**Background**

We test ship and vehicle equipment at our clients' sites and build our own rigs. Hired motion rigs are too light for full cabins and equipment racks. We need a hydraulic six-axis motion platform: a table that moves a payload in every direction under computer control. Twenty will be built a year.

**Goals**

- Carry 1,000 kg, with its centre of mass up to 1 m above the table.
- From mid-height, each movement taken alone: 180 mm up and down, 200 mm forward, back and to each side, and 12 degrees each way in roll, pitch and yaw.
- Accelerate the full payload at 0.5 g over the whole working space, and lift at 300 mm/s.
- After a power cut or a burst supply hose, the table stays where it is. It can then be lowered under control from outside the safety fence.
- A control fault that drives it to the end of its travel breaks nothing.
- Two fitters can change a failed actuator on site within half a day.

**Constraints**

- Our hydraulic power unit gives 140 L/min at 160 bar, with relief at 210 bar. Its hoses end in ISO 8434-1 nuts: 22 L (M30 x 2) for supply, 28 L (M36 x 2) for return. They are uncoupled in dusty halls at every move.
- Control supply is 24 V DC.
- Payload fixtures take M12 screws on a 250 mm grid. Floors take M16 anchors.
- Parked, at most 2.2 m by 2.0 m and 1.05 m high. At most 1,250 kg, and safe to lash down on a truck.
- Parts and labour under 45,000 euros each, without power unit and control cabinet.
- The maker is a steel fabrication and machine shop. It can't pay for casting patterns at this volume, and has two fitters and one crane for assembly.

The designer's answer:

**What the payload asks of the actuators**

With about 400 kg of table, 1,400 kg moves. On six struts that stand 52 degrees above level at mid-height, rest takes 1,400 x 9.81 / (6 x 0.78) = 2.9 kN each. Half a g on a payload 1 m up adds 4.9 kN m of overturning at the deck. I estimate peaks of 12 kN push and 5 kN pull near mid-height, and 18 kN and 11 kN in the far corners of travel.

**Six struts instead of stacked slides**

Three slides under a tilting frame would be easy to control, but the lowest stage carries all the others and every guide takes the full overturning moment. Six struts between two frames share the load, and are one assembly made six times. They meet in three pairs on each frame, the upper pairs turned 60 degrees from the lower.

The required movements take the struts from about 65 to 345 mm of stroke. With 30 mm of cushion at each end, that needs at least 340 mm, so I take 400 mm. A closed strut is 775 mm between its cross pins, which puts the deck at 933 mm when parked.

**The pump chooses the bore**

At 300 mm/s a 40 mm bore takes 1,257 mm² x 300 mm/s = 22.6 L/min, or 136 L/min for six. A 50 mm bore would take 212 L/min, more than the pump gives. A 32 mm bore pushes only 12.9 kN. So it is 40 mm, with 20.1 kN of push at 160 bar.

The rod is 28 mm. Reckoned as bare rod over the whole 1,315 mm between pivots at full stroke, it buckles at 36 kN. A 22 mm rod would buckle at 14 kN on the same reckoning, below the rated push. The thicker rod costs pull: 641 mm² x 16 MPa = 10.3 kN.

The price aim settles the build. Each cylinder is an S355 tube between two milled C45 heads, held by four tie rods, with a rod potentiometer alongside. A transducer inside the piston rod would be better protected, but costs more and needs a deep bore in every rod.

**Joints that lean a long way**

Over all strokes the lower pivots swing 78 degrees and the lower cross pins 67. Spherical rod ends lean far less. Each end therefore gets a 42CrMo4 knuckle with two pins at right angles, 70 mm apart. The clevis lugs reach 36 mm and the knuckle's hub 29 mm, so at 70 mm they clear each other, and each pin can run right through.

The pivot pin turns in two taper roller bearings 33205. At rated push and the worst lean I estimate 25 kN on one bearing, and 39 kN in a leg locked at 250 bar, against 56 kN static capacity. The cross pin clamps a hardened sleeve that runs in two PTFE-lined bushes. At relief pressure they see 26.4 kN, locked at 250 bar 31.4 kN, and the pair bears 47 kN while swinging.

**Holding the table, and stopping a runaway**

Servo valves on a central manifold would be simpler to wire, but then a burst leg hose would drop the table. So each cylinder has its own valve block round the barrel, with the servo valve and two pilot-operated check valves in it. Only steel tubes and port blocks lie between those and the heads. Rod clamps would also hold, but lengthen every strut and add six costly units.

The supply holds the check valves open. At a stop an inlet valve shuts, a dump valve empties the gallery, and both sides of every piston are locked. Port relief valves set to 250 bar protect a leg that is locked while it moves.

The servo spool is cut 2:1, like the piston's areas, so that neither side runs empty or rises above the check valves' pilot. A valve with an even spool must not be fitted.

At each end of the stroke a steel spear enters a floating bronze bush, and oil escapes by a groove that grows shallower over 30 mm. I size for 500 bar: between its heads the barrel's bore then sees about 300 MPa, the tie rods' squeeze included, against 355 MPa yield.

**Frames from hollow section**

A solid 40 mm table plate would weigh 816 kg, two thirds of the mass allowed. A 12 mm deck weighs 216 kg, and the 50 mm wide hollow sections under and around it another 160 kg. The base is a triangle of 120 x 50 x 8 section with solid corner blocks under the joints. All of it is S235, sawn or cut from plate, and welded.

Welding pulls a frame out of true, so the six joint pads go in blank. The three on each frame are then faced to one height and drilled from one jig. The milled S355 twin brackets are dowelled to them.

**Clean oil and slack lines**

Hoses uncoupled in dusty halls bring in dirt, so a 5 micron filter stands on the manifold in the middle of the base. It has a clogging indicator but no by-pass, which would pass dirt to the servo valves. The two main ports differ in size and can't be swapped.

Twelve DN10 hoses run to the legs, each 4 per cent and 30 mm longer than the worst combination of strokes asks. The legs' cables are tied along the return hoses. Fourteen cables reach a junction box behind the manifold, and one 37-pole socket leads to the cabinet.

**Twenty a year without patterns**

Heads, yokes, brackets and valve blocks are milled from block, and pins, pistons and glands are turned. Every internal oil way must be reached by a straight drill, so some are plugged afterwards. Valves, bearings, bushes, seals and fittings are catalogue parts.

**Assembly and leg change**

Base and table are welded, machined at their pads and painted. Brackets, manifold and junction box go on the base, then six finished legs are pinned on and propped. The crane holds the table while its six pivots go in. A leg later comes out by two cross pins, two hoses and two cables, with the table propped. Three M16 bolts in the base spokes take the straps that tie the table down for transport.

**Against the brief**

- Payload 1,000 kg at 1 m: to be tested. A leg gives 20.1 kN of push against the estimated 18 kN.
- Travel: met. Heave reaches about 208 mm up and 230 mm down between the cushions, sideways travel at least 240 mm, and tilt about 15 degrees. Yaw of 12 degrees takes strokes of about 115 to 295 mm.
- 0.5 g everywhere: missed. The far corners ask about 11 kN of pull and a leg gives 10.3, so the full payload is held to 0.35 g there. The rods must shrink to 25 mm, and their piston seats, necks and transducer bearings to match, for 766 mm² x 16 MPa = 12.3 kN of pull. Bare, they buckle at 23 kN, so the whole leg has to be reckoned first against the 31 kN it pushes when locked at 250 bar, and the servo spool recut to suit.
- Lifting at 300 mm/s: met, with about 350 mm/s at the upper end, where the legs stand steepest.
- Staying put after a power cut or burst supply hose: missed if the inlet valve sticks open, otherwise to be tested. The dump valve then leaves about 100 bar in the gallery until the pump has stopped and the power unit's accumulator has run down. That can hold the check valves open and leave the legs live, so a second inlet valve must stand in series with the first, switched on its own so that a test at each start finds either one stuck.
- Lowering: missed after a burst supply hose, otherwise to be tested. It needs the cabinet's standby battery and the power unit's accumulator, whose oil can't reach the check valves through a burst hose. A second supply hose must lie ready, each of the two with a shut-off valve outside the fence, and with a non-return valve at the platform, where they join ahead of the inlet valves.
- End of travel: missed if the supply has risen to relief, otherwise to be tested. I estimate up to 480 bar in the cushions, and 630 bar if the supply has also risen to relief. The barrel's bore begins to yield near 600, and the tie rods' preload of about 76 kN, reckoned on the whole bore, is used up there too. A pressure-reducing valve set to 160 bar must go in ahead of the manifold, to keep the cushions to 480 bar, and the rear ones be reckoned again for the thinner rods, which pull into them with 12.3 kN instead of 10.3. The 20.1 and 12.3 kN are for a leg at standstill, so the push and pull left after the return pressure and the drop in servo valves, filter, hoses and added valves have to be worked out against the 18 and 11 kN.
- Leg change in half a day: to be tested.
- Power unit: met for lifting at 300 mm/s, where the legs move at 255 mm/s at most and take 115 L/min. All six at 300 mm/s take 136 of 140 L/min, which leaves little for the servo valves' own leakage. That has to be added up from their data, and the controller's speed limit set to what remains. The ports have M30 x 2 and M36 x 2 noses, and the supply adapter must be a make rated for 250 bar, to bear relief at 210.
- Control supply: met, with nothing above 24 V on the platform.
- Fixtures: met at 31 grid positions. Three more would fall on joists and are left out. Whether the fixtures can do without them is still to be asked of the buyer; if not, the joists must move.
- Floor: met, with 21 holes for M16 anchors.
- Size: met, at 2,000 x 1,756 x 933 mm.
- Mass: about 1,100 kg by estimate, to be weighed.
- Lashing: not shown. The three strap points hold the table to the base, and their M16 threads in 8 mm walls have to be reckoned for the strap force. Points that lash the base to the truck must be settled too, then all tested on the road.
- Price: not costed, so parts and shop hours must be added up against the 45,000 euros before release. The tie-rod cylinders, outside transducers, welded sections and repeated legs serve it.

One clearance is tight: at the worst set of strokes I estimate 4 mm between a yoke's lug and its bracket. The tolerances of frames and joints have still to be taken off that, and the lug trimmed if they use it up.

**Legs left live and cushions overfed**

The second inlet valve, the pressure-reducing valve, the second supply hose with its valves and the thinner rods aren't yet in the model that follows. All of them hold up its release, the rods because 0.5 g is asked over the whole working space. Where the added valves on the platform sit, ahead of the filter and clear of the hoses, has still to be laid out.

design.py (build123d, millimetres) builds the pieces and their assembly, and ends with product, the parts list, where each made piece names the folder of its shop programs. Its other words: bodies: what moves as one, the first standing still; joins: how the copies of a body hold; joints: a tree, each at 0 in the pose drawn; stops: copies that meet at the end of a range; loops: pins that close a linkage; cables: drawn only; order: each copy with the way it comes from, and how far; show: about six seconds of the product at work; stands: false if it is held, hung or bolted down; mounted: what a wall, door or bench holds; carries: the load of its use; yearly: how many are made in a year; spec: the ratings, loads, sizes and flows of such a product; drives: what moves each axis; tools: tool points with their payload. Part 1 of 4:

FILE: design.py
"""Hydraulic six-axis motion platform, parked with its six cylinders closed."""
import math
from collections import defaultdict, namedtuple

from build123d import *


UP = (Align.CENTER, Align.CENTER, Align.MIN)
DOWN = (Align.CENTER, Align.CENTER, Align.MAX)
X, Y, Z = Vector(1, 0, 0), Vector(0, 1, 0), Vector(0, 0, 1)
SIDES = (-1, 1)
COS30 = math.cos(math.radians(30))
LEAD = 0.8  # lead-in chamfer of bores, pins and spigots
DRILL_ANGLE = 140
PITCH = {3: 0.5, 4: 0.7, 5: 0.8, 6: 1, 10: 1.5, 12: 1.75, 16: 2, 20: 2.5}  # ISO 261 coarse
FINE = 1.5  # pitch of the rod, gland and port threads
CLEAR = {3: 3.4, 4: 4.5, 5: 5.5, 6: 6.6, 10: 11, 12: 13.5}  # ISO 273 medium

# Base
LOWER_ANGLES, UPPER_ANGLES = (210, 330, 90), (270, 30, 150)
BASE_R = 840  # where the triangle's corners are cut off
FOOT_T, FOOT_R, FOOT_HALF, FOOT_SIDE, FOOT_INNER = 15, 890, 140, 255, 620
ANCHOR_D, ANCHOR_EDGE, ANCHOR_PITCH, ANCHOR_SIDE_PITCH = 18, 25, 120, 105  # M16 anchors
BEAM_W, BEAM_H = 120, 50
BEAM_WALL, BEAM_CORNER, VENT_D = 8, 8, 6
SPOKE_BOLT_R, SPOKE_BOLT, SPOKE_BOLT_L = 555, 16, 20  # takes the strap that ties the table down for transport
BASE_TOP = FOOT_T + BEAM_H
PAD_L, PAD_W, PAD_T = 186, 204, 20
BLOCK_L = 2 * BEAM_W
BEAM_OUT = BASE_R / 2 + PAD_W / 2 * COS30
BEAM_L = 2 * (BASE_R * COS30 - PAD_W / 4) - BLOCK_L * COS30  # on its centre line
SPOKE_W, HUB_R = 150, 190  # of the three wide spokes that lead to the beams; the hub's arms, which take the corner spokes
HUB_FACE = (BEAM_W / 2 + SPOKE_W / 4) / COS30  # the hub's faces between its arms
CORNER_SPOKE_L, SIDE_SPOKE_L = BASE_R - BLOCK_L - HUB_R, BEAM_OUT - BEAM_W - HUB_FACE
FRONT_SLANT, FRONT_OFFSET = 30, HUB_R - SPOKE_W / 2  # the front spoke runs square to the right-hand corner spoke, from a lobe on that arm of the hub
FRONT_ROOT = (HUB_FACE - (HUB_R - SPOKE_W) / 2) / COS30
FRONT_SPOKE_L = (BEAM_OUT - BEAM_W - FRONT_OFFSET / 2) / COS30 - FRONT_ROOT

# Table
TABLE_SIDE, RIM_H = 1000, 100
RIM_W, RIM_WALL, RIM_CORNER, TIE_H, TIE_SPREAD = 50, 6, 6, 90, 32
DECK_T, DECK_GAP, DECK_GRID, DECK_EDGE, DECK_THREAD, JOIST_CLEAR = 12, 1.5, 250, 30, 12, 12  # payload face
TABLE_R = TABLE_SIDE * COS30
RIM_IN = TABLE_R - RIM_W
RIM_L = (TABLE_R - RIM_W / 2) / COS30
TIE_R, TIE_L = RIM_IN / 2 + TIE_SPREAD * COS30, 2 * RIM_IN * COS30 - TIE_SPREAD
TIE_IN = TIE_R - RIM_W / 2
INNER_TIE_R, INNER_TIE_L = TIE_IN / 2 + TIE_SPREAD * COS30, 2 * TIE_IN * COS30 - TIE_SPREAD
OUTRIGGER_L = RIM_IN - TIE_R - RIM_W / 2

# Taper roller bearing 33205, ISO 355, C0 56 kN: it sees 25 kN at the leg's rated force and worst lean, 33 kN at relief
TAPER_BORE, TAPER_OD, TAPER_T, TAPER_CUP_W, TAPER_CORNER = 25, 52, 22, 18, 1
TAPER_RACE_D, TAPER_ANGLE = 40.4, 13.2  # the outer raceway at its small end, and its lean from the axis
TAPER_RIBS, TAPER_ROLLERS = (31.5, 39), (3, 17.8)  # diameters of the inner ring's two ribs, and where its rollers begin and end

# Crossed roller bearing 25 x 41 x 8
SWIVEL_BORE, SWIVEL_OD, SWIVEL_W, SWIVEL_PITCH, SWIVEL_ROLLER = 25, 41, 8, 32.7, 3

# Flanged composite bush 30 x 34 x 16: a pair bears 47 kN while it swings, and sees 26 kN at relief
CROSS_BUSH_BORE = 30  # shaft diameter
CROSS_BUSH_OD = 34  # housing bore
CROSS_BUSH_L = 16  # length in all, flange included
CROSS_BUSH_FLANGE = 42  # flange diameter
CROSS_BUSH_WALL = 2.0  # wall and flange thickness
CROSS_BUSH_CH = 1  # length of the 20 degree lead-in outside

# Grease nipple M6, DIN 71412 A
NIPPLE_THREAD, NIPPLE_THREAD_L, NIPPLE_AF, NIPPLE_HEX, NIPPLE_NECK_D, NIPPLE_HEAD_D, NIPPLE_H = 6, 5.5, 7, 3, 4.9, 6.5, 10.5

# Shaft circlip 25 x 1.2, DIN 471
CIRCLIP_T = 1.2  # ring thickness
CIRCLIP_LUG = 4.4  # height of the lugs, across the ring
CIRCLIP_B = 3  # ring's width opposite the gap
CIRCLIP_HOLE = 2  # plier holes
CIRCLIP_WIDE = 4  # width of a lug, along the ring
CIRCLIP_GROOVE = 23.9  # groove diameter
CIRCLIP_SLOT = 1.3  # groove width
CIRCLIP_GAP = 4.2  # gap between the lugs, fitted

# Set screw with brass tip M6 x 16
SET_SCREW_BRASS_D = 6  # thread, major diameter
SET_SCREW_BRASS_L = 16  # length with the tip
SET_SCREW_BRASS_PITCH = 1  # thread pitch, coarse
SET_SCREW_BRASS_KEY = 3  # hexagon socket, across flats
SET_SCREW_BRASS_SOCKET = 3.5  # socket depth
SET_SCREW_BRASS_TIP = 2.9  # tip diameter
SET_SCREW_BRASS_OUT = 1.4  # how far the tip stands out
SET_SCREW_BRASS_IN = 1.4  # how deep the tip sits in the screw

# Twin bracket: x is radial, z rises from the pad
PLATE_T, CHEEK_T, CHEEK_GAP, CHEEK_TOP, CHEEK_BEVEL = 20, 20, 68, 100, 22
PIVOT_Y, PIVOT_Z = 51, 60
BOLT_X, BOLT_Y = 78, 90
DOWEL_D, DOWEL_L, DOWEL_GRIP, DOWEL_SLOT = 10, 30, 0.02, 13  # m6, pressed into the pad; the bracket has one hole and one slot
CHEEK_OUT = CHEEK_GAP / 2 + CHEEK_T
LOWER_R, UPPER_R = BASE_R - PAD_L / 2, TABLE_R - PAD_L / 2
CAP_D, CAP_FLANGE, CAP_BOSS_D, CAP_H, CAP_PCD, CAP_SCALLOP = 79, 8, 64, 18, 68, 11
CAP_PLAY, CAP_ROOM_D, CAP_ROOM = 0.05, 44, 6
SHIM_ID, SHIM_T = 42, 0.5  # DIN 988; its thickness is chosen at assembly to set the bearings

# Knuckle: x along the pivot pin, y along the cross pin
OFFSET, KNUCKLE_W, KNUCKLE_T, KNUCKLE_HUB_D, KNUCKLE_BLEND = 70, 67, 42, 58, 12
KNUCKLE_BORE, PIVOT_PIN_L = 28, 110
PIVOT_PIN_D, PIVOT_SEAT_D = KNUCKLE_BORE - 0.02, TAPER_BORE + 0.015  # g6 in the knuckle, which its thinner m5 bearing seats pass untouched
PIVOT_GROOVE_D, PIVOT_GROOVE_W, PIVOT_SCREW_L = 26, 6.5, 16  # for the set screw that locks it
CAP_SEAT = KNUCKLE_W / 2 + TAPER_T + SHIM_T - CHEEK_OUT  # the outer ring stands out of its cheek and centres the cap
THRUST_PLAY = 0.3  # between the bushes' flanges and the lugs
LUG_GAP, LUG_OUT, LUG_R, LUG_BORE = KNUCKLE_T + 2 * CROSS_BUSH_WALL + THRUST_PLAY, 71, 36, 25
LUG_ROOT_R, LUG_CUTTER_R = 3, 9  # left by the cutters
CROSS_D, CROSS_L, CROSS_THREAD, CROSS_THREAD_L = LUG_BORE - 0.04, LUG_OUT - 0.5, 20, 31
CROSS_AF, CROSS_HEAD = 46, 12
RACE_D, RACE_L = CROSS_BUSH_BORE - 0.04, LUG_GAP - 0.08  # f7: it slides between the lugs, the nut draws them onto it, and the knuckle stays free

# Cylinder: z runs up the leg from the lower cross pin, x points to the machine's middle
LEG_CLOSED, STROKE, BORE, ROD_D, BARREL_OD = 775, 400, 40, 28, 50
WORKING_RISE = 276  # of the table, at mid-stroke
LEG_SPEED = 300  # mm/s
LOWER_PIVOT_RANGE, LOWER_CROSS_RANGE, UPPER_CROSS_RANGE, UPPER_PIVOT_RANGE, ROD_TURN = (-28, 50), (-27, 40), (-25, 39), (-27, 48), 30  # all that the six strokes ask of the passive joints
WORKING_BAR, RELIEF_BAR, RETURN_BAR, PAYLOAD_KG = 160, 210, 5, 1000
HEAD, HEAD_L, HEAD_BEVEL, REAR_Z, FRONT_Z = 85, 54, 2, 42, 556
SOCKET, BARREL_PLAY = 10, 0.04  # the barrel's seat in each head
REAR_TOP, FRONT_TOP = REAR_Z + HEAD_L, FRONT_Z + HEAD_L
BARREL_Z, BARREL_TOP = REAR_TOP - SOCKET, FRONT_Z + SOCKET
BARREL_L, MID_Z = BARREL_TOP - BARREL_Z, (BARREL_TOP + BARREL_Z) / 2 - 2
CORD, GROOVE_DEEP, GROOVE_W, BACKUP_W = 2.5, 1.95, 3.4, 1.3  # radial O-ring seals, ISO 3601-2
BARREL_LAND = 3
TIE_AT, TIE_D, TIE_THREAD, TIE_IN_HEAD, TIE_PROUD, TIE_THREAD_L = 31, 9, 10, 15, 15, 25
TIE_ROD_L = FRONT_TOP + TIE_PROUD - REAR_TOP + TIE_IN_HEAD
PISTON_L, PISTON_D, PISTON_BORE = BARREL_L - STROKE, BORE - 0.2, 20
PISTON_BEVEL = 1.5  # keeps by-pass and bleed open when the piston lies on a cushion bush
GUIDE_W, GUIDE_T, GUIDE_END = 10, 1.5, 8
PISTON_SEAL_W, PISTON_SEAL_ROOT = 4.2, 29  # ISO 7425-1
# The controller keeps the piston out of both cushions. In each, a steel spear enters a bronze bush, and the oil leaves by a groove that grows shallower all the way.
# They stop a leg that runs away at the working pressure, with the highest payload, within CUSHION_BAR
CUSHION_L, CUSHION_D, CUSHION_PLAY, CUSHION_BAR = 30, 29, 0.06, 500
METER_W, SLEEVE_METER, NUT_METER, METER_END = 2, 1, 1.3, 0.05  # the groove's width, its depth at each spear's tip, and at the piston
CUSHION_ENTRY, CUSHION_NUT_AF, NUT_FLAT_L, PISTON_THREAD = 2, 24, 6, 18
# The bush floats in its pocket by more than the spear can stand off centre (0.07 of play, 0.1 of run-out, 0.1 of wear). The barrel's end keeps its rim in.
# The cushion's pressure seats it; when the piston leaves, it lifts and lets the oil in by its scallops
BUSH_OD, BUSH_L, BUSH_RIM, BUSH_POCKET_D, BUSH_FLOAT, BUSH_LIFT, SCALLOP_D, SCALLOP_DEEP = 39, 8, 3, 43, 0.3, 0.4, 6, 3.5
LEDGE_D, CUSHION_LAND, REAR_POCKET = CUSHION_D + 2, 11, CUSHION_L + 3
TUBE_BAR = 1.5 * RELIEF_BAR  # tubes, couplings and valves on the locked side
BYPASS_R, BYPASS_D = BUSH_POCKET_D / 2, 2.5
BLEED_Y, BLEED_D, BALL_D, SMALL_DEEP, BLEED_SCREW_L = 14, 2.5, 4, 16, 10  # lets the air out, with the table parked and the supply at 10 bar
THROTTLE_THREAD, THROTTLE_THREAD_L, THROTTLE_L, THROTTLE_D = 10, 10, 23, 3  # cartridge M10 x 1, tightened on its foot
GLAND_D, GLAND_L = 60, 67
GLAND_LAND_D, GLAND_LAND_L, GLAND_THREAD, GLAND_SPIGOT, GLAND_BORE = 40, 8, 36, 19, ROD_D + 0.3
ROD_SEAL_OD, ROD_SEAL_W, WIPER_OD, WIPER_W = 38.7, 4.2, 36, 4  # ISO 7425-2 and ISO 6195
GLAND_ROOM_D, GLAND_ROOM = CUSHION_D + 1, 6  # for the cushion sleeve's tip
GLAND_GUIDE_Z, GLAND_SEAL_Z, WIPER_Z, SPANNER_Z, SPANNER_D = 21, (36, 51), 60.5, 8, 6
ARM_T, ARM_D, ARM_END_D = 9, 64, 18
ARM_LIP_D, ARM_GAP, SWIVEL_BOND = 37, 0.5, 0.03  # the bearing's thin rings are bonded on sliding fits, so that it keeps its own clearance and turns lightly
YOKE_Z, YOKE_BOSS_D, YOKE_BOSS_L, YOKE_BASE_T, YOKE_SCREW_L = 700, 58, 10, 22, 35
ROD_THREAD, ROD_THREAD_L, ROD_NOSE_D, ROD_NOSE_L = 20, 21, 17, 8  # the yoke's two lock screws bear on the nose
ROD_Z, ROD_SHOULDER = BARREL_Z - CUSHION_L, BARREL_Z + PISTON_L + CUSHION_L
ROD_NECK, ROD_NOSE, ROD_TOP = YOKE_Z - ARM_T - ARM_GAP, YOKE_Z + ROD_THREAD_L, YOKE_Z + ROD_THREAD_L + ROD_NOSE_L
ROD_LEAD_Z, ROD_LEAD_L = FRONT_TOP + GLAND_L - 1, 4  # a ground cone of 20 degrees and 2.9 on the diameter leads the seals on; the spanner flats lie on the neck beyond it
ROD_AF, ROD_FLAT_Z, ROD_FLAT_L, ROD_RING_Z, RELIEF_W = 22, ROD_LEAD_Z + ROD_LEAD_L + 0.5, 9, 150, 3
VALVE_BLOCK_L, VALVE_FACE, TUBE_X, HOSE_X, VALVE_BLOCK_PLAY = 96, 92, 70, 56, 0.3
PORT_BLOCK, PORT_BLOCK_T, PORT_REACH, PORT_X, PORT_SCREW_Y, PORT_SCREW_Z = 48, 28, 258, 56, 17, 16
OIL_D, TUBE_PORT, HOSE_PORT, STUD_L = 8, 16, 18, 12  # ISO 9974 ports
PORT_DEEP, GALLERY_X, GALLERY_WAY_D, LINK_D = 16.8, 51.5, 7, 5  # inside the valve block
# A blocking valve is screwed into each end of the valve block, beside the barrel: a pilot-to-open check valve for the three-way cavity of SAE size 08, 3/4-16 UNF.
# Depths are from the block's end. Port 3 leads to the cylinder, port 2 to the servo valve, and port 1, at the nose, is the pilot
LOCK_X, LOCK_THREAD, LOCK_PITCH, LOCK_TAP_L, LOCK_SEAL_D, LOCK_SEAL_L = 39, 19.05, 25.4 / 16, 14.3, 20.6, 2.5
LOCK_ROOM_L, LOCK_LAND_D, LOCK_LAND_L, LOCK_NOSE_D, LOCK_PORT_3, LOCK_PORT_2 = 18.2, 15.88, 32.5, 14.27, 14.3, 28.6
LOCK_AF, LOCK_HEX, LOCK_THREAD_L, LOCK_L, LOCK_WAY_D = 22.2, 14, 11.5, 41, 6
LOCK_SLANT, LOCK_SLANT_L, PILOT_SLANT, PILOT_D, PILOT_L = 40, 18, 17, 6, 20  # of the drillings from the servo valve's A and B to port 2, and from its P to the pilots
# Beside each blocking valve a port relief valve leads from the locked side to the return hose. Its cavity is the two-way one of the same size, with the same mouth, thread and side room.
# Port 2, at the side, takes the oil from the link by a plugged cross drilling; port 1, at the nose, drains into the return port
PORT_RELIEF_BAR, PORT_RELIEF_X, PORT_RELIEF_Y, PORT_RELIEF_NOSE_D, PORT_RELIEF_NOSE_L, PORT_RELIEF_L = 250, 50.5, 29, 12.7, 9, 28
PORT_RELIEF_HEX, PORT_RELIEF_CAP_D, PORT_RELIEF_H = 8, 13.3, 60
FEED_X, FEED_D, FEED_PLUG_D, FEED_PLUG_L = 54, 7, 8, 8.5  # the cross drilling passes beside the blocking valve's thread
# The inlet valve, behind the manifold, takes its oil at the side and passes it out at the nose: thread, cavity and nose, then hexagon, pole tube and coil
Cartridge = namedtuple("Cartridge", "thread pitch thread_l side floor nose_d length way af hex_h pole_d coil_d coil_l")
INLET_CARTRIDGE = Cartridge(33, 2, 16, 35, 45, 22, 58, 16, 36, 12, 16, 38, 48)
EXPANDER_D, EXPANDER_L, COIL_NUT, COIL_PLUG = 6, 6.5, 6, 12
PORT_RING, FACE_CORD, FACE_DEEP, RING_GRIP = 10, 2, 1.5, 0.2  # face O-ring; a seat that is turned over at assembly grips it
TUBE_D, TUBE_WALL, TUBE_BEND_R, TUBE_BEND, TUBE_STOP, COUPLING_H = 12, 1.5, 30, 10, 11, 26  # ISO 8434-1, 12 L
TUBE_SPAN = PORT_REACH - PORT_BLOCK / 2 - VALVE_BLOCK_L / 2 - 2 * TUBE_STOP
TUBE_SLANT = (TUBE_X - PORT_X - 2 * TUBE_BEND_R * (1 - math.cos(math.radians(TUBE_BEND)))) / math.sin(math.radians(TUBE_BEND))
TUBE_END = (TUBE_SPAN - TUBE_SLANT * math.cos(math.radians(TUBE_BEND))) / 2 - TUBE_BEND_R * math.sin(math.radians(TUBE_BEND))
# ISO 10372 size 03: A and B lie along the longer screw pitch, P and T along the shorter, and the locating pin between A and P
SERVO_CIRCLE, SERVO_PORT, SERVO_SCREWS, SERVO_PIN, SERVO_PIN_D, SERVO_PIN_L = 19.8, 6.6, (42.9, 34.1), (9.95, -12.7), 3, 2.5
# Its lands at A, which feeds the full piston, are twice as wide as those at B, which feeds the ring round the rod: neither side runs empty or rises over the blocking valves' pilot
SERVO_BODY, SERVO_CORNER, SERVO_CAP_D, SERVO_CAP_H, SERVO_GRIP = (54, 46, 20), 6, 34, 14, 14.5
SERVO_X, SERVO_PLAY = VALVE_FACE - SERVO_BODY[2] - SERVO_CAP_H, 0.5  # the valve lies flush, in a pocket of the block's inner face
SMALL_RING, SMALL_CORD, SMALL_DEEP_RING = 7.5, 1.5, 1.1  # the valves' port O-rings
SENSOR, SENSOR_Z, SENSOR_L, SENSOR_CAP, SENSOR_ROD_D, SENSOR_ROOM_D = 34, 196, 480, 20, 6, 24
CLAMP_X, CLAMP_W, CLAMP_H, CLAMP_Z = 22, 14, 11, (294, 583)
CLAMP_HEEL_X, CLAMP_HEEL, CLAMP_RELIEF = 26, 4, 1  # a clip stands on its heel and its jaw only, so its screw pulls the profile down
SENSOR_SCREW, SENSOR_SINK, SENSOR_SCREW_L, SENSOR_OUTLET_L = 11, 3.5, 8, 10
JAW_Y, JAW_H, JAW_DEEP, JAW_PLAY = 8, 3.5, 2, 0.3  # the grooves in the transducer's flanks that its clips grip
SENSOR_Y = HEAD / 2 + SENSOR / 2
ADAPTER_HEX, ADAPTER_NOSE, NUT_GAP, HOSE_BORE, HOSE_D = 8, 12, 3, 9.5, 20  # ISO 8434-1, 12 L
Union = namedtuple("Union", "stud pitch stud_l af body nose nose_l bore")
SUPPLY_UNION = Union(26, FINE, 16, 32, 10, 30, 14, 18)  # ISO 8434-1, 22 L
TANK_UNION = Union(33, 2, 18, 41, 12, 36, 14, 24)  # 28 L, so that the two main hoses can't be swapped
UNION_PITCH = 2  # of both noses
HOSE_NUT_L, FERRULE_D, FERRULE_L, HOSE_NECK_D, HOSE_NECK_L, ELBOW_RISE, ELBOW_R = 19, 23, 38, 14, 14, 20, 28
ELBOW_DROOP = ((70, 55), (20, 40), (40, 70), (65, 10), (60, 75), (60, 70))  # pressure and return elbow of each leg, turned from x toward the lower joint

# Manifold: each face is named by its angle from x
MANIFOLD_AF, MANIFOLD_TURN, RETURN_H, NECK_H, NECK_D, PRESSURE_H = 235, 12.5, 65, 12, 210, 94
RETURN_PORT_Z, PRESSURE_PORT_Z = 32, 48
LEG_FACES, MAIN_FACE, GAUGE_FACE = (180, 225, 270, 0, 45, 135), 90, 315  # in the order of the legs
CHAMBER_D, CHAMBER_Z, CHAMBER_RING, STACK_R, STACK_SINK = 124, 16, 136, 90, 11
LEG_WAY_D, GALLERY_D, RISER_D, RISER_R, DUMP_D = 10, 24, 14, 40, 7.5
SUPPLY_Z, INLET_Z, INLET_PLUG_SINK, INLET_PLUG_ROOM = 65, 23, 4.5, 25  # the supply comes in above the inlet valve and falls to its side by a plugged drilling
STACK_DOWEL_ANGLES, FILTER_DOWELS, DOWEL_CLEAR = (22.5, 112.5), ((55, 45), (55, -45)), 10.2  # each block goes on one way only
FILTER_TURN = -22.5  # the filter head faces one of the manifold's edges
FILTER_HEAD, FILTER_HEAD_H, FILTER_SCREW, NOTCH, NOTCH_Z, NOTCH_R = 170, 84, 70, 30, 54, 9
BOWL_D, BOWL_H, COLLAR_D, COLLAR_H, COLLAR_STEP_D, COLLAR_STEP_H, COLLAR_CONE = 124, 250, 156, 10, 140, 18, 8
BOWL_BORE, BOWL_LAND_D, BOWL_LAND_L, BOWL_THREAD, BOWL_SPIGOT, BOWL_PITCH, BOWL_ROOM = 96, 112, 10, 110, 27, 2, 32
LID_D, LID_Z, LID_H, LID_BOSS_D, LID_BOSS_H, LID_SHOULDER_R, LID_SKIRT_D, LID_SKIRT_H = 148, 200, 80, 42, 18, 10, 140, 10
LID_LUG_D, LID_LUG_OUT, LID_LUG_Z, LID_LUG_H, LID_LUG_BLEND, LID_BEAD_D = 40, 8, 28, 40, 12, 165
LID_THREAD, LID_THREAD_L, LID_LAND_D, LID_RELIEF, LID_ROOM, LID_AF = 120, 30, 114, 4, 52, 36
STANDPIPE_D, STANDPIPE_FOOT_D, STANDPIPE_FOOT = 36, GALLERY_D + 0.05, 5  # pressed into the outlet; it keeps the sludge out of it
DRAIN_Z, DRAIN_D, DRAIN_THREAD = 20, 6, 12  # the dirty side is drained before the element is lifted
INDICATOR_X, INDICATOR_Z, INDICATOR_THREAD, INDICATOR_WAY_D = 6, 28, 20, 5  # clogging indicator
INDICATOR_ROOM_D, INDICATOR_ROOM, INDICATOR_NOSE_D, INDICATOR_L = 16, 39, 12, 47
ELEMENT_D, ELEMENT_BORE, ELEMENT_NECK, ELEMENT_PLAY = 62, 18, 5, 0.5
ELEMENT_ROOT, ELEMENT_RING_Z, ELEMENT_RING_W = GALLERY_D - 3.1, -3.9, 2.7  # the O-ring on its neck
DUMP_X, DUMP_Z, DUMP_BODY, COIL_L, POLE_D, DUMP_GRIP = -39, 32, (62, 46, 48), 52, 20, 42
DUMP_SCREWS, DUMP_PORT = ((21.5, -15.5), (-19, -16.25), (-19, 16.25), (21.5, 15.5)), 10.4  # ISO 4401-03, with F1 at the lower right: P is above, T below
SWITCH_BODY, SWITCH_T, SWITCH_SCREW, SWITCH_PLUG_D, SWITCH_PLUG_L = 60, 16, 23, 28, 12

# Junction box, behind the manifold
BOX_R, BOX_L, BOX_W, BOX_H, BOX_WALL, BOX_FLOOR, BOX_CORNER, BOX_LID_T = 430, 190, 145, 50, 5, 8, 12, 3
BOX_POST, BOX_SCREW_X, GLAND_PITCH, GLAND_Z, SOCKET_Z, CABLE_GLAND, MAIN_SOCKET, CABLE_D = 5.5, 82, 22, 26, 30, 12, 25, 4.5
SOCKET_Y = -42  # socket and plug pass beside the rear spoke bolt, and leave room for a socket wrench on it
BOARD_L, BOARD_W, BOARD_T, BOARD_HOLES, STANDOFF_H, TERMINAL_Y, HEADER_X = 150, 60, 2.4, (140, 16), 8, 22, 41
POLE_PITCH, TERMINAL_BACK, TERMINAL_MOUTH, TERMINAL_H, PLUG_END, PLUG_H, PLUG_WIRE_Z = 3.81, 1.2, 8, 7.25, 17.5, 11, 4  # pluggable terminals, from their row of pins

Drilling = namedtuple("Drilling", "at way d depth kind thread thread_depth pitch", defaults=("blind", 0, 0, 0))


def polar(r, angle, z=0.0, across=0.0):
    return Vector(r, across, z).rotate(Axis.Z, angle)


def corners(a, b):
    return [(i * a, j * b) for i, j in ((1, 1), (-1, 1), (-1, -1), (1, -1))]


def tapped(at, way, thread, depth, pitch=0, through=False):
    """A tapped hole; a blind one is drilled three pitches deeper than its thread."""
    pitch = pitch or PITCH[thread]
    return Drilling(at, way, round(thread - pitch, 1), depth + (0 if through else 3 * pitch), "through" if through else "blind", thread, depth, pitch)


def port(at, way, thread, stud_l=STUD_L, pitch=FINE):
    hole = tapped(at, way, thread, stud_l + 2.5, pitch)
    return hole._replace(kind="flat") if hole.d > 25 else hole


def cavity(at, way, valve):
    """The thread and side room of a cartridge valve."""
    return tapped(at, way, valve.thread, valve.thread_l + 1.5 * valve.pitch + 0.25, valve.pitch)._replace(depth=valve.floor, kind="flat")


def nose_seat(at, way, valve, depth):
    """The reamed seat of its nose, in a hole drilled to that depth."""
    return [Drilling(at, way, valve.nose_d - 0.3, depth), Drilling(at, way, valve.nose_d, valve.length + 1, "sized")]


def dowel_seat(at):
    """A blind hole in an upper face, reamed for half of a dowel."""
    return [Drilling(at, -Z, DOWEL_D - 0.3, DOWEL_L / 2 + 2), Drilling(at, -Z, DOWEL_D - DOWEL_GRIP, DOWEL_L / 2, "sized")]


def dowel_room(at):
    """The hole for its other half, in an underside."""
    return Drilling(at, Z, DOWEL_CLEAR, DOWEL_L / 2 + 1.5)


def drill(holes):
    """Cuts drillings from the part in hand. kind: blind (ends in the drill's point), flat, bored (flat), through, reamed (through) or sized (reamed in a deeper hole)."""
    for hole in holes:
        with Locations(Plane(hole.at, z_dir=hole.way)):
            Cylinder(hole.d / 2, hole.depth, align=UP, mode=Mode.SUBTRACT)
            if hole.thread:
                Cylinder(hole.thread / 2, hole.thread_depth, align=UP, mode=Mode.SUBTRACT)
            if hole.kind == "blind":
                with Locations((0, 0, hole.depth)):
                    Cone(hole.d / 2, 0, hole.d / 2 / math.tan(math.radians(DRILL_ANGLE / 2)), align=UP, mode=Mode.SUBTRACT)


def seat(at, way, d, depth, lead=LEAD, through=False):
    """Cuts a bored seat, with a lead-in at each open end."""
    with Locations(Plane(at, z_dir=way)):
        Cylinder(d / 2, depth, align=UP, mode=Mode.SUBTRACT)
        Cone(d / 2 + lead, d / 2, lead, align=UP, mode=Mode.SUBTRACT)
        if through:
            with Locations((0, 0, depth)):
                Cone(d / 2, d / 2 + lead, lead, align=DOWN, mode=Mode.SUBTRACT)


def half_section(points):
    """The sketch of a turned piece, from (diameter, z) corners."""
    with BuildSketch(Plane.XZ) as section:
        Polygon(*[(d / 2, z) for d, z in points], align=None)
    return section.sketch


def groove(d, root, z, width):
    """The corners of a groove, for a section that runs toward +z."""
    return [(d, z), (root, z), (root, z + width), (d, z + width)]


def hexagon(af, z, height):
    with BuildSketch(Plane.XY.offset(z)) as section:
        RegularPolygon(af / 2, 6, major_radius=False, rotation=30)
    extrude(section.sketch, amount=height)


# ---------------------------------------------------------------- Frames
FOOT_CORNER = Vector(FOOT_R, FOOT_HALF) + polar(FOOT_SIDE, 150)
FOOT_OUTLINE = [(FOOT_R, FOOT_HALF), (FOOT_CORNER.X, FOOT_CORNER.Y), (FOOT_INNER, FOOT_CORNER.Y - (FOOT_CORNER.X - FOOT_INNER) * 2 * COS30)]
FOOT_OUTLINE += [(x, -y) for x, y in reversed(FOOT_OUTLINE)]
ANCHORS = [(FOOT_R - ANCHOR_EDGE, 0)] + [(FOOT_R - ANCHOR_EDGE - k * ANCHOR_SIDE_PITCH * COS30, s * (ANCHOR_PITCH + k * ANCHOR_SIDE_PITCH / 2)) for s in SIDES for k in range(3)]
STACK_SPOTS = [polar(STACK_R, FILTER_TURN + 90 * k) for k in range(4)]
HUB_HOLES = [tapped(p.rotate(Axis.Z, MANIFOLD_TURN) + Z * BEAM_H, -Z, 10, 25) for p in STACK_SPOTS]
BOX_MOUNTS = [tapped(Vector(BOX_R - HUB_R - CORNER_SPOKE_L / 2 + s * BOX_SCREW_X, 0, BEAM_H / 2), -Z, 5, BEAM_WALL, through=True) for s in SIDES]
SPOKE_HOLE = tapped(Vector(SPOKE_BOLT_R - HUB_R - CORNER_SPOKE_L / 2, 0, BEAM_H / 2), -Z, SPOKE_BOLT, BEAM_WALL, through=True)
PAD_HOLES = [tapped(Vector(x, y, PAD_T), -Z, 12, PAD_T, through=True) for x, y in corners(BOLT_X, BOLT_Y)]
PAD_HOLES += [Drilling(Vector(s * BOLT_X, 0, PAD_T), -Z, DOWEL_D - DOWEL_GRIP, PAD_T, "reamed") for s in SIDES]
DECK_R = RIM_IN - DECK_GAP


def over_joist(p):
    """Whether a payload screw there would come down on a beam under the deck."""
    near = RIM_W / 2 + JOIST_CLEAR
    for angle in LOWER_ANGLES:
        along, across = p.dot(polar(1, angle)), abs(p.dot(polar(1, angle + 90)))
        if abs(along - TIE_R) < near or (along > TIE_R and across < near) or (abs(along + INNER_TIE_R) < near and across < INNER_TIE_L / 2 + near):
            return True
    return False


DECK_SPOTS = [p for p in (Vector(i, j + 0.5) * DECK_GRID for j in range(-4, 4) for i in range(-3, 4))
              if all(p.dot(polar(1, a)) < DECK_R - DECK_EDGE for a in range(30, 360, 60)) and not over_joist(p)]

FRONT_ANGLE = UPPER_ANGLES[0] - FRONT_SLANT
HUB_OUTLINE = [p for angle in LOWER_ANGLES for p in (polar(HUB_R, angle, 0, -BEAM_W / 2), polar(HUB_R, angle, 0, BEAM_W / 2), *[polar(HUB_FACE, angle + 60, 0, s * SPOKE_W / 2) for s in SIDES])]
HUB_OUTLINE[3:5] = [polar(FRONT_ROOT, FRONT_ANGLE, 0, FRONT_OFFSET + s * SPOKE_W / 2) for s in SIDES]  # the lobe

# Hollow sections, along x: width, height, wall, corner radius, length on the centre line, mitres at -x and at +x
Beam = namedtuple("Beam", "w h wall r length mitres")
SQUARE = (0, 0)
BASE_BEAM = Beam(BEAM_W, BEAM_H, BEAM_WALL, BEAM_CORNER, BEAM_L, (60, 60))
CORNER_SPOKE = BASE_BEAM._replace(length=CORNER_SPOKE_L, mitres=SQUARE)
SIDE_SPOKE = BASE_BEAM._replace(w=SPOKE_W, length=SIDE_SPOKE_L, mitres=SQUARE)
FRONT_SPOKE = SIDE_SPOKE._replace(length=FRONT_SPOKE_L, mitres=(0, -FRONT_SLANT))
RIM_BEAM = Beam(RIM_W, RIM_H, RIM_WALL, RIM_CORNER, RIM_L, (30, 30))
TIE_BEAM = Beam(RIM_W, TIE_H, RIM_WALL, RIM_CORNER, TIE_L, (-30, -30))
INNER_TIE = TIE_BEAM._replace(length=INNER_TIE_L)
OUTRIGGER = TIE_BEAM._replace(length=OUTRIGGER_L, mitres=SQUARE)


def vent(beam):
    return Drilling(Vector(0, 0, -beam.h / 2), Z, VENT_D, beam.wall, "through")


def sawn(beam, holes=()):
    """A length of hollow section; a positive mitre makes its +y side the longer one."""
    run = {end: beam.w * math.tan(math.radians(mitre)) for end, mitre in zip(SIDES, beam.mitres)}
    with BuildPart() as piece:
        with BuildSketch(Plane.YZ):
            RectangleRounded(beam.w, beam.h, beam.r)
            Rectangle(beam.w - 2 * beam.wall, beam.h - 2 * beam.wall, mode=Mode.SUBTRACT)
        extrude(amount=beam.length, both=True)
        with BuildSketch():
            Polygon(*[(i * (beam.length / 2 + j * run[i]), j * beam.w) for i, j in corners(1, 1)], align=None)
        extrude(amount=beam.h, both=True, mode=Mode.INTERSECT)
        drill([vent(beam), *holes])
    return piece.part


def make_base_beam():
    return sawn(BASE_BEAM)


def make_corner_spoke():
    return sawn(CORNER_SPOKE, [SPOKE_HOLE])


def make_rear_spoke():
    return sawn(CORNER_SPOKE, [SPOKE_HOLE, *BOX_MOUNTS])


def make_side_spoke():
    return sawn(SIDE_SPOKE)


def make_front_spoke():
    return sawn(FRONT_SPOKE)


def make_rim_beam():
    return sawn(RIM_BEAM)


def make_tie_beam():
    return sawn(TIE_BEAM)


def make_inner_tie():
    return sawn(INNER_TIE)


def make_outrigger():
    return sawn(OUTRIGGER)


def make_foot_plate():
    with BuildPart() as foot:
        with BuildSketch():
            Polygon(*FOOT_OUTLINE, align=None)
            with Locations(*ANCHORS):
                Circle(ANCHOR_D / 2, mode=Mode.SUBTRACT)
        extrude(amount=FOOT_T, dir=Z)
    return foot.part


def make_corner_block():
    with BuildPart() as block:
        with BuildSketch():
            Rectangle(BLOCK_L, PAD_W)
        extrude(amount=BEAM_H)
    return block.part


def make_base_hub():
    with BuildPart() as hub:
        with BuildSketch():
            Polygon(*HUB_OUTLINE, align=None)
        extrude(amount=BEAM_H)
        drill(HUB_HOLES)
    return hub.part


def make_pad():
    with BuildPart() as pad:
        with BuildSketch():
            Rectangle(PAD_L, PAD_W)
        extrude(amount=PAD_T)
        drill(PAD_HOLES)
    return pad.part


def make_deck():
    with BuildPart() as deck:
        with BuildSketch():
            RegularPolygon(DECK_R, 6, major_radius=False)
        extrude(amount=DECK_T)
        with Locations(*DECK_SPOTS):
            Cylinder(DECK_THREAD / 2, DECK_T, align=UP, mode=Mode.SUBTRACT)
    return deck.part


# ---------------------------------------------------------------- Joints
CAP_SPOTS = [polar(CAP_PCD / 2, 45 + 90 * k) for k in range(4)]
BRACKET_HOLES = [Drilling(Vector(x, y, 0), Z, CLEAR[12], PLATE_T, "through") for x, y in corners(BOLT_X, BOLT_Y)]
BRACKET_HOLES += [Drilling(X * BOLT_X, Z, DOWEL_D, PLATE_T, "reamed")]
CHEEK_SEATS = {s: [Vector(s * CHEEK_OUT, side * PIVOT_Y, PIVOT_Z) for side in SIDES] for s in SIDES}
CHEEK_HOLES = [tapped(centre + p.rotate(Axis.Y, 90), X * -s, 6, CHEEK_T, through=True) for s in SIDES for centre in CHEEK_SEATS[s] for p in CAP_SPOTS]
CAP_HOLES = [Drilling(p + Z * CAP_FLANGE, -Z, CLEAR[6], CAP_FLANGE, "through") for p in CAP_SPOTS]
CAP_NIPPLE = tapped(Z * CAP_H, -Z, 6, CAP_H - CAP_ROOM, through=True)
CAP_SECTION = [(0, CAP_H), (CAP_BOSS_D - 2, CAP_H), (CAP_BOSS_D, CAP_H - 1), (CAP_BOSS_D, CAP_FLANGE), (CAP_D - 1, CAP_FLANGE), (CAP_D, CAP_FLANGE - 0.5), (CAP_D, 0),
               (TAPER_OD + CAP_PLAY + 0.6, 0), (TAPER_OD + CAP_PLAY, 0.3), (TAPER_OD + CAP_PLAY, CAP_SEAT), (CAP_ROOM_D, CAP_SEAT), (CAP_ROOM_D, CAP_ROOM), (0, CAP_ROOM)]
PIVOT_SHOULDER = KNUCKLE_W / 2 - 0.5  # the inner rings stop on the knuckle
PIVOT_PIN_END = [(0, PIVOT_PIN_L / 2), (PIVOT_SEAT_D - 2 * LEAD, PIVOT_PIN_L / 2), (PIVOT_SEAT_D, PIVOT_PIN_L / 2 - 2), (PIVOT_SEAT_D, PIVOT_SHOULDER),
                 (PIVOT_PIN_D - 1, PIVOT_SHOULDER), (PIVOT_PIN_D, PIVOT_SHOULDER - 1)]
PIVOT_PIN_SECTION = [(d, -z) for d, z in PIVOT_PIN_END] + groove(PIVOT_PIN_D, PIVOT_GROOVE_D, -PIVOT_GROOVE_W / 2, PIVOT_GROOVE_W) + PIVOT_PIN_END[::-1]
KNUCKLE_SCREW = tapped(Y * KNUCKLE_HUB_D / 2, -Y, 6, (KNUCKLE_HUB_D - KNUCKLE_BORE) / 2 + 1, through=True)
CROSS_END = -CROSS_L - CROSS_THREAD_L
CROSS_CORNERS = CROSS_AF / COS30
CROSS_SECTION = [(0, CROSS_END), (CROSS_THREAD - 4, CROSS_END), (CROSS_THREAD, CROSS_END + 2), *groove(CROSS_THREAD, CROSS_THREAD - 3.6, -CROSS_L - 5, 5)[:3],
                 (CROSS_D - 2 * LEAD, -CROSS_L), (CROSS_D, 2 - CROSS_L), (CROSS_D, 0), (CROSS_CORNERS + 1, 0), (CROSS_CORNERS + 1, CROSS_HEAD - 2.5), (CROSS_AF - 1, CROSS_HEAD), (0, CROSS_HEAD)]
CROSS_HOLE = tapped(Z * CROSS_HEAD, -Z, 6, 8)  # for a puller
RACE_END = [(LUG_BORE, RACE_L / 2 - 0.4), (LUG_BORE + 0.8, RACE_L / 2), (RACE_D - 0.8, RACE_L / 2), (RACE_D, RACE_L / 2 - 1.5)]
RACE_SECTION = [(d, -z) for d, z in RACE_END] + RACE_END[::-1]


def cheek_outline():
    with BuildSketch(Plane.YZ) as outline:
        Rectangle(PAD_W, CHEEK_TOP, align=(Align.CENTER, Align.MIN))
        chamfer(outline.vertices().group_by(Axis.Y)[-1], CHEEK_BEVEL)
    return outline.sketch


def dowel_slot():
    with BuildSketch() as slot:
        with Locations((-BOLT_X, 0)):
            SlotOverall(DOWEL_SLOT, DOWEL_D)
    return slot.sketch


def make_twin_bracket():
    with BuildPart() as bracket:
        Box(PAD_L, PAD_W, PLATE_T, align=UP)
        extrude(cheek_outline(), amount=CHEEK_OUT, both=True)
        with Locations((0, 0, PLATE_T)):
            Box(CHEEK_GAP, PAD_W, CHEEK_TOP, align=UP, mode=Mode.SUBTRACT)
        for centre in CHEEK_SEATS[1]:
            seat(centre, -X, TAPER_OD, 2 * CHEEK_OUT, through=True)
        extrude(dowel_slot(), amount=PLATE_T, mode=Mode.SUBTRACT)
        drill(BRACKET_HOLES + CHEEK_HOLES)
    return bracket.part


def knuckle_flank():
    """The knuckle seen along its pivot pin."""
    with BuildSketch(Plane.YZ) as flank:
        Circle(KNUCKLE_HUB_D / 2)
        Rectangle(KNUCKLE_T, OFFSET + KNUCKLE_W / 2, align=(Align.CENTER, Align.MIN))
        fillet(flank.vertices().filter_by_position(Axis.Y, 1, OFFSET), KNUCKLE_BLEND)
    return flank.sketch


def make_knuckle():
    with BuildPart() as knuckle:
        extrude(knuckle_flank(), amount=KNUCKLE_W / 2, both=True)
        with BuildSketch(Plane.XZ):
            with Locations((0, OFFSET)):
                Circle(KNUCKLE_W / 2)
                Rectangle(KNUCKLE_W, 2 * OFFSET, align=(Align.CENTER, Align.MAX))
        extrude(amount=KNUCKLE_HUB_D, both=True, mode=Mode.INTERSECT)
        seat(X * KNUCKLE_W / 2, -X, KNUCKLE_BORE, KNUCKLE_W, through=True)
        seat(Vector(0, KNUCKLE_T / 2, OFFSET), -Y, CROSS_BUSH_OD, KNUCKLE_T, lead=CROSS_BUSH_WALL, through=True)  # H7; the bushes are sold oversize
        drill([KNUCKLE_SCREW])
    return knuckle.part


def make_pivot_pin():
    with BuildPart() as pin:
        revolve(half_section(PIVOT_PIN_SECTION), axis=Axis.Z)
    return pin.part


def make_bearing_cap():
    with BuildPart() as cap:
        revolve(half_section(CAP_SECTION), axis=Axis.Z)
        with Locations(*[p + Z * CAP_FLANGE for p in CAP_SPOTS]):
            Cylinder(CAP_SCALLOP / 2 + 0.5, CAP_H, align=UP, mode=Mode.SUBTRACT)
        drill([*CAP_HOLES, CAP_NIPPLE])
    return cap.part


def make_cross_pin():
    with BuildPart() as pin:
        revolve(half_section(CROSS_SECTION), axis=Axis.Z)
        with BuildSketch(Plane.XY.offset(CROSS_END)):
            RegularPolygon(CROSS_AF / 2, 6, major_radius=False, rotation=30)
        extrude(amount=CROSS_HEAD - CROSS_END, mode=Mode.INTERSECT)
        drill([CROSS_HOLE])
    return pin.part


def make_cross_sleeve():
    with BuildPart() as sleeve:
        revolve(half_section(RACE_SECTION), axis=Axis.Z)
    return sleeve.part


# ---------------------------------------------------------------- Cylinder
TIE_SPOTS = corners(TIE_AT, TIE_AT)
BLEED_X = -math.sqrt(BYPASS_R ** 2 - BLEED_Y ** 2)


def head_holes(floor, way, z):
    """Port, bleed and cushion throttle of a head, all at height z, beyond the cushion bush; floor is the barrel's seat, and way leads from it into the head."""
    return [Drilling(Vector(HEAD / 2, 0, z), -X, OIL_D, HEAD / 2 - 12, "through"),
            *[tapped(Vector(HEAD / 2, y, z + dz), -X, 6, 12) for y, dz in corners(PORT_SCREW_Y, PORT_SCREW_Z)],
            *[Drilling(Vector(x, y, floor), Z * way, BYPASS_D, abs(z - floor) + 1.5) for x, y in ((-BYPASS_R, 0), (BLEED_X, BLEED_Y))],
            tapped(Vector(-HEAD / 2, 0, z), X, THROTTLE_THREAD, THROTTLE_THREAD_L + 2, 1)._replace(depth=THROTTLE_L, kind="flat"),
            Drilling(Vector(-HEAD / 2, 0, z), X, THROTTLE_D, HEAD / 2 - 14, "through"),
            tapped(Vector(-HEAD / 2, BLEED_Y, z), X, 6, SMALL_DEEP - 1.5)._replace(depth=SMALL_DEEP),
            Drilling(Vector(SMALL_DEEP - HEAD / 2, BLEED_Y, z), X, BLEED_D, HEAD / 2 - SMALL_DEEP + BLEED_X)]


REAR_HOLES = head_holes(BARREL_Z, -1, MID_Z - PORT_REACH) + [tapped(Vector(x, y, REAR_TOP), -Z, TIE_THREAD, TIE_IN_HEAD + 3) for x, y in TIE_SPOTS]
FRONT_HOLES = head_holes(BARREL_TOP, 1, MID_Z + PORT_REACH) + [Drilling(Vector(x, y, FRONT_Z), Z, CLEAR[TIE_THREAD], HEAD_L, "through") for x, y in TIE_SPOTS]
FRONT_HOLES += [tapped(Vector(s * CLAMP_X, HEAD / 2, CLAMP_Z[1]), -Y, 4, 10) for s in SIDES]
GLAND_TAP = tapped(Z * FRONT_TOP, -Z, GLAND_THREAD, GLAND_SPIGOT + 1.5, FINE)._replace(depth=FRONT_TOP - BARREL_TOP - CUSHION_LAND, kind="flat")
RECESS_D = GLAND_TAP.d  # behind each cushion bush, where port and throttle open
SERVO_PORTS = [polar(SERVO_CIRCLE / 2, 90 * k) for k in range(4)]
VALVE_BLOCK_HOLES = [Drilling(Vector(x, y, VALVE_BLOCK_L / 2), -Z, CLEAR[TIE_THREAD], VALVE_BLOCK_L, "through") for x, y in TIE_SPOTS]
SERVO_SPOTS = corners(SERVO_SCREWS[0] / 2, SERVO_SCREWS[1] / 2)
LINKS = [Drilling(Vector(VALVE_FACE, 0, s * (VALVE_BLOCK_L / 2 - LOCK_PORT_3)), -X, LINK_D, VALVE_FACE - LOCK_X, "through") for s in SIDES]  # from each tube's port to port 3 of its blocking valve
VALVE_BLOCK_HOLES += LINKS + [link._replace(d=EXPANDER_D, depth=EXPANDER_L, kind="flat") for link in LINKS]
FEEDS = [Drilling(Vector(FEED_X, -HEAD / 2, link.at.Z), Y, FEED_D, HEAD / 2 + PORT_RELIEF_Y - LOCK_THREAD / 4, "through") for link in LINKS]  # across each link, to port 2 of its relief valve
RELIEF_DRAINS = [Drilling(Vector(PORT_RELIEF_X, PORT_RELIEF_Y, s * VALVE_BLOCK_L / 2), Z * -s, LINK_D, VALVE_BLOCK_L / 2, "through") for s in SIDES]
VALVE_BLOCK_HOLES += FEEDS + [feed._replace(d=FEED_PLUG_D, depth=FEED_PLUG_L, kind="flat") for feed in FEEDS]

def cavity_mouth(at, way):
    """Seal recess, thread and side room of a cavity of SAE size 08."""
    return [Drilling(at, way, LOCK_SEAL_D, LOCK_SEAL_L, "flat"), tapped(at, way, LOCK_THREAD, LOCK_TAP_L, LOCK_PITCH)._replace(depth=LOCK_ROOM_L, kind="flat")]


for s in SIDES:
    side, end = Y * s * HEAD / 2, Z * s * VALVE_BLOCK_L / 2
    VALVE_BLOCK_HOLES += [port(side + X * HOSE_X, Y * -s, HOSE_PORT)._replace(depth=PORT_DEEP, kind="flat"),
                          Drilling(side + X * GALLERY_X, Y * -s, GALLERY_WAY_D, (HEAD - SERVO_CIRCLE) / 2 + 1)]  # P on -y, T on +y
    VALVE_BLOCK_HOLES += [port(end + X * TUBE_X, Z * -s, TUBE_PORT)._replace(depth=PORT_DEEP, kind="flat")]  # A to the rear head, B to the front head
    mouth = end + X * LOCK_X
    VALVE_BLOCK_HOLES += [*cavity_mouth(mouth, Z * -s),
                          Drilling(mouth, Z * -s, LOCK_LAND_D, LOCK_LAND_L, "bored"), Drilling(mouth, Z * -s, LOCK_NOSE_D, VALVE_BLOCK_L / 2, "reamed")]  # the steps' cones are left out
for drain in RELIEF_DRAINS:
    VALVE_BLOCK_HOLES += [*cavity_mouth(drain.at, drain.way), drain._replace(d=PORT_RELIEF_NOSE_D, depth=PORT_RELIEF_L + 1, kind="bored")]
VALVE_BLOCK_HOLES += [Drilling(Vector(SERVO_X, SERVO_CIRCLE / 2, 0), -X, SERVO_PORT, SERVO_X - GALLERY_X + 1)]  # T
VALVE_BLOCK_HOLES += [tapped(Vector(SERVO_X, y, z), -X, 5, 12) for z, y in SERVO_SPOTS]
VALVE_BLOCK_HOLES += [Drilling(Vector(SERVO_X, SERVO_PIN[1], -SERVO_PIN[0]), -X, SERVO_PIN_D + 0.5, SERVO_PIN_L + 1)]
VALVE_BLOCK_HOLES += [tapped(Vector(s * CLAMP_X, HEAD / 2, CLAMP_Z[0] - MID_Z), -Y, 4, 10) for s in SIDES]
VALVE_BLOCK_HOLES += [tapped(-Y * HEAD / 2, Y, 6, (HEAD - BARREL_OD) / 2 + 1, through=True)]


def slanted(at, way, d, depth):
    """A drilling into the pocket's floor that starts far enough above it to cut its whole mouth."""
    return Drilling(at - way * d, way, d, depth + d, "through")


SLANTED_WAYS = [slanted(Vector(SERVO_X, 0, s * SERVO_CIRCLE / 2), -X.rotate(Axis.Y, s * LOCK_SLANT), LINK_D, LOCK_SLANT_L) for s in SIDES]
SLANTED_WAYS += [slanted(Vector(SERVO_X, -SERVO_CIRCLE / 2, 0), -X.rotate(Axis.Z, -PILOT_SLANT), PILOT_D, PILOT_L)]  # P crosses its gallery, and runs on between the two noses
PORT_BLOCK_HOLES = [Drilling(Vector(0, 0, 0), X, OIL_D, PORT_X - HEAD / 2), Drilling(Vector(0, 0, 0), X, PORT_RING + 2 * FACE_CORD - RING_GRIP, FACE_DEEP, "flat"),
                    port(Vector(PORT_X - HEAD / 2, 0, PORT_BLOCK / 2), -Z, TUBE_PORT)._replace(depth=(PORT_BLOCK + OIL_D) / 2 + 1)]
for y, z in corners(PORT_SCREW_Y, PORT_SCREW_Z):
    PORT_BLOCK_HOLES += [Drilling(Vector(PORT_BLOCK_T, y, z), -X, CLEAR[6], PORT_BLOCK_T, "through"), Drilling(Vector(PORT_BLOCK_T, y, z), -X, 11, 8, "flat")]
YOKE_FLOOR = YOKE_Z + YOKE_BOSS_L + YOKE_BASE_T
YOKE_SCREW_Z = ROD_NOSE + ROD_NOSE_L / 2
YOKE_HOLES = [tapped(Z * YOKE_Z, Z, ROD_THREAD, YOKE_FLOOR - YOKE_Z, FINE, through=True),
              *[tapped(Vector(0, s * LUG_OUT / 2, YOKE_SCREW_Z), Y * -s, 6, (LUG_OUT - ROD_THREAD) / 2 + 1, through=True) for s in SIDES]]
GLAND_HOLES = [Drilling(Vector(GLAND_D / 2, 0, SPANNER_Z), -X, SPANNER_D, SPANNER_D)]  # for a hook spanner

BARREL_SEAT_D = BARREL_OD - BARREL_PLAY
BARREL_ROOT = BARREL_OD - 2 * GROOVE_DEEP
BARREL_SECTION = [(BORE + 2 * LEAD, 0), (BARREL_SEAT_D - 2 * LEAD, 0), (BARREL_SEAT_D, 2), *groove(BARREL_SEAT_D, BARREL_ROOT, BARREL_LAND, GROOVE_W + BACKUP_W),
                  *groove(BARREL_SEAT_D, BARREL_ROOT, BARREL_L - BARREL_LAND - GROOVE_W - BACKUP_W, GROOVE_W + BACKUP_W), (BARREL_SEAT_D, BARREL_L - 2),
                  (BARREL_SEAT_D - 2 * LEAD, BARREL_L), (BORE + 2 * LEAD, BARREL_L), (BORE, BARREL_L - 2), (BORE, 2)]
PISTON_GROOVES = [(BORE - 2 * GUIDE_T, GUIDE_END, GUIDE_W), (PISTON_SEAL_ROOT, (PISTON_L - PISTON_SEAL_W) / 2, PISTON_SEAL_W), (BORE - 2 * GUIDE_T, PISTON_L - GUIDE_END - GUIDE_W, GUIDE_W)]
PISTON_SECTION = [(PISTON_BORE + 2 * LEAD, 0), (PISTON_D - 2 * PISTON_BEVEL, 0), (PISTON_D, PISTON_BEVEL), *[p for g in PISTON_GROOVES for p in groove(PISTON_D, *g)], (PISTON_D, PISTON_L - PISTON_BEVEL),
                  (PISTON_D - 2 * PISTON_BEVEL, PISTON_L), (PISTON_BORE + 2 * LEAD, PISTON_L), (PISTON_BORE, PISTON_L - LEAD), (PISTON_BORE, LEAD)]
SPEAR_D, BUSH_RIM_D = CUSHION_D - CUSHION_PLAY, BUSH_POCKET_D - 2 * BUSH_FLOAT
SLEEVE_SECTION = [(PISTON_BORE, 0), (SPEAR_D, 0), (SPEAR_D, CUSHION_L - CUSHION_ENTRY), (ROD_D - 0.1, CUSHION_L), (PISTON_BORE + 2 * LEAD, CUSHION_L), (PISTON_BORE, CUSHION_L - LEAD)]
CUSHION_NUT_SECTION = [(PISTON_THREAD, 0), (CUSHION_D - 2, 0), (SPEAR_D, CUSHION_ENTRY), (SPEAR_D, CUSHION_L), (PISTON_THREAD, CUSHION_L)]
BUSH_SECTION = [(CUSHION_D + 1, 0), (BUSH_OD, 0), (BUSH_OD, BUSH_LIFT), (BUSH_RIM_D, BUSH_LIFT), (BUSH_RIM_D, BUSH_RIM - 0.5), (BUSH_RIM_D - 1, BUSH_RIM), (BUSH_OD, BUSH_RIM), (BUSH_OD, BUSH_L),
                (CUSHION_D, BUSH_L), (CUSHION_D, 0.5)]
SCALLOPS = [polar(BYPASS_R, 90 * k) for k in range(4)]
ROD_SEAT_D, ROD_RUN_D, ROD_NECK_D = PISTON_BORE - 0.04, ROD_D - 0.07, SWIVEL_BORE - SWIVEL_BOND  # f7; the running length once it is chromed; f7
ROD_SECTION = [(0, ROD_Z), (PISTON_THREAD - 2, ROD_Z), (PISTON_THREAD, ROD_Z + 1), *groove(PISTON_THREAD, PISTON_THREAD - 2.3, BARREL_Z + 2 - RELIEF_W, RELIEF_W)[:3],
               (PISTON_THREAD, BARREL_Z + 2), (ROD_SEAT_D, BARREL_Z + 4), *groove(ROD_SEAT_D, PISTON_BORE - 2 * GROOVE_DEEP, ROD_RING_Z, GROOVE_W),
               (ROD_SEAT_D, ROD_SHOULDER), (ROD_RUN_D, ROD_SHOULDER), (ROD_RUN_D, ROD_LEAD_Z), (ROD_NECK_D, ROD_LEAD_Z + ROD_LEAD_L),
               *groove(ROD_NECK_D, CIRCLIP_GROOVE, ROD_NECK - CIRCLIP_T, CIRCLIP_SLOT), (ROD_NECK_D, YOKE_Z - 1), (ROD_NECK_D - 0.6, YOKE_Z),
               *groove(ROD_THREAD, ROD_THREAD - 2.3, YOKE_Z, RELIEF_W)[1:], (ROD_THREAD, ROD_NOSE - 1.5), (ROD_NOSE_D, ROD_NOSE), (ROD_NOSE_D, ROD_TOP - 0.5), (ROD_NOSE_D - 1, ROD_TOP), (0, ROD_TOP)]
GLAND_GROOVES = [(ROD_D + 2 * GUIDE_T, GLAND_GUIDE_Z, GUIDE_W), *[(ROD_SEAL_OD, z, ROD_SEAL_W) for z in GLAND_SEAL_Z], (WIPER_OD, WIPER_Z, WIPER_W)]
GLAND_RING_Z, GLAND_SEAT_D = -5.5, GLAND_LAND_D - 0.04
GLAND_SECTION = [(GLAND_BORE, GLAND_L), (GLAND_D - 2, GLAND_L), (GLAND_D, GLAND_L - 1), (GLAND_D, 0), (GLAND_SEAT_D, 0), *groove(GLAND_SEAT_D, GLAND_LAND_D - 2 * GROOVE_DEEP, GLAND_RING_Z, GROOVE_W)[::-1],
                 (GLAND_SEAT_D, 0.5 - GLAND_LAND_L), *groove(GLAND_THREAD, GLAND_THREAD - 2.3, 0.5 - GLAND_LAND_L - RELIEF_W, RELIEF_W)[2::-1], (GLAND_THREAD, 1 - GLAND_SPIGOT), (GLAND_THREAD - 2, -GLAND_SPIGOT),
                 (GLAND_ROOM_D, -GLAND_SPIGOT), (GLAND_ROOM_D, GLAND_ROOM - GLAND_SPIGOT), (GLAND_BORE, GLAND_ROOM + LEAD - GLAND_SPIGOT), *[p for g in GLAND_GROOVES for p in groove(GLAND_BORE, *g)]]


def head_outline(x_max=HEAD / 2):
    """The square of a head, or with x_max the valve block, with its corners broken."""
    with BuildSketch() as outline:
        with Locations(((x_max - HEAD / 2) / 2, 0)):
            Rectangle(x_max + HEAD / 2, HEAD)
        chamfer(outline.vertices(), HEAD_BEVEL)
    return outline.sketch


def lug_outline(pin_z, root_z):
    """A clevis lug seen along its pin."""
    with BuildSketch(Plane.XZ) as outline:
        with Locations((0, pin_z)):
            Circle(LUG_R)
        with Locations((0, (pin_z + root_z) / 2)):
            Rectangle(2 * LUG_R, abs(root_z - pin_z))
    return outline.sketch


def lug_gap(pin_z, floor_z, width=LUG_GAP, root=LUG_ROOT_R):
    """The gap between the lugs, seen from the side."""
    length = abs(pin_z - floor_z) + LUG_R + 2 * root
    with BuildSketch(Plane.YZ) as gap:
        with Locations((0, floor_z + math.copysign(length / 2, pin_z - floor_z))):
            RectangleRounded(width, length, root)
    return gap.sketch
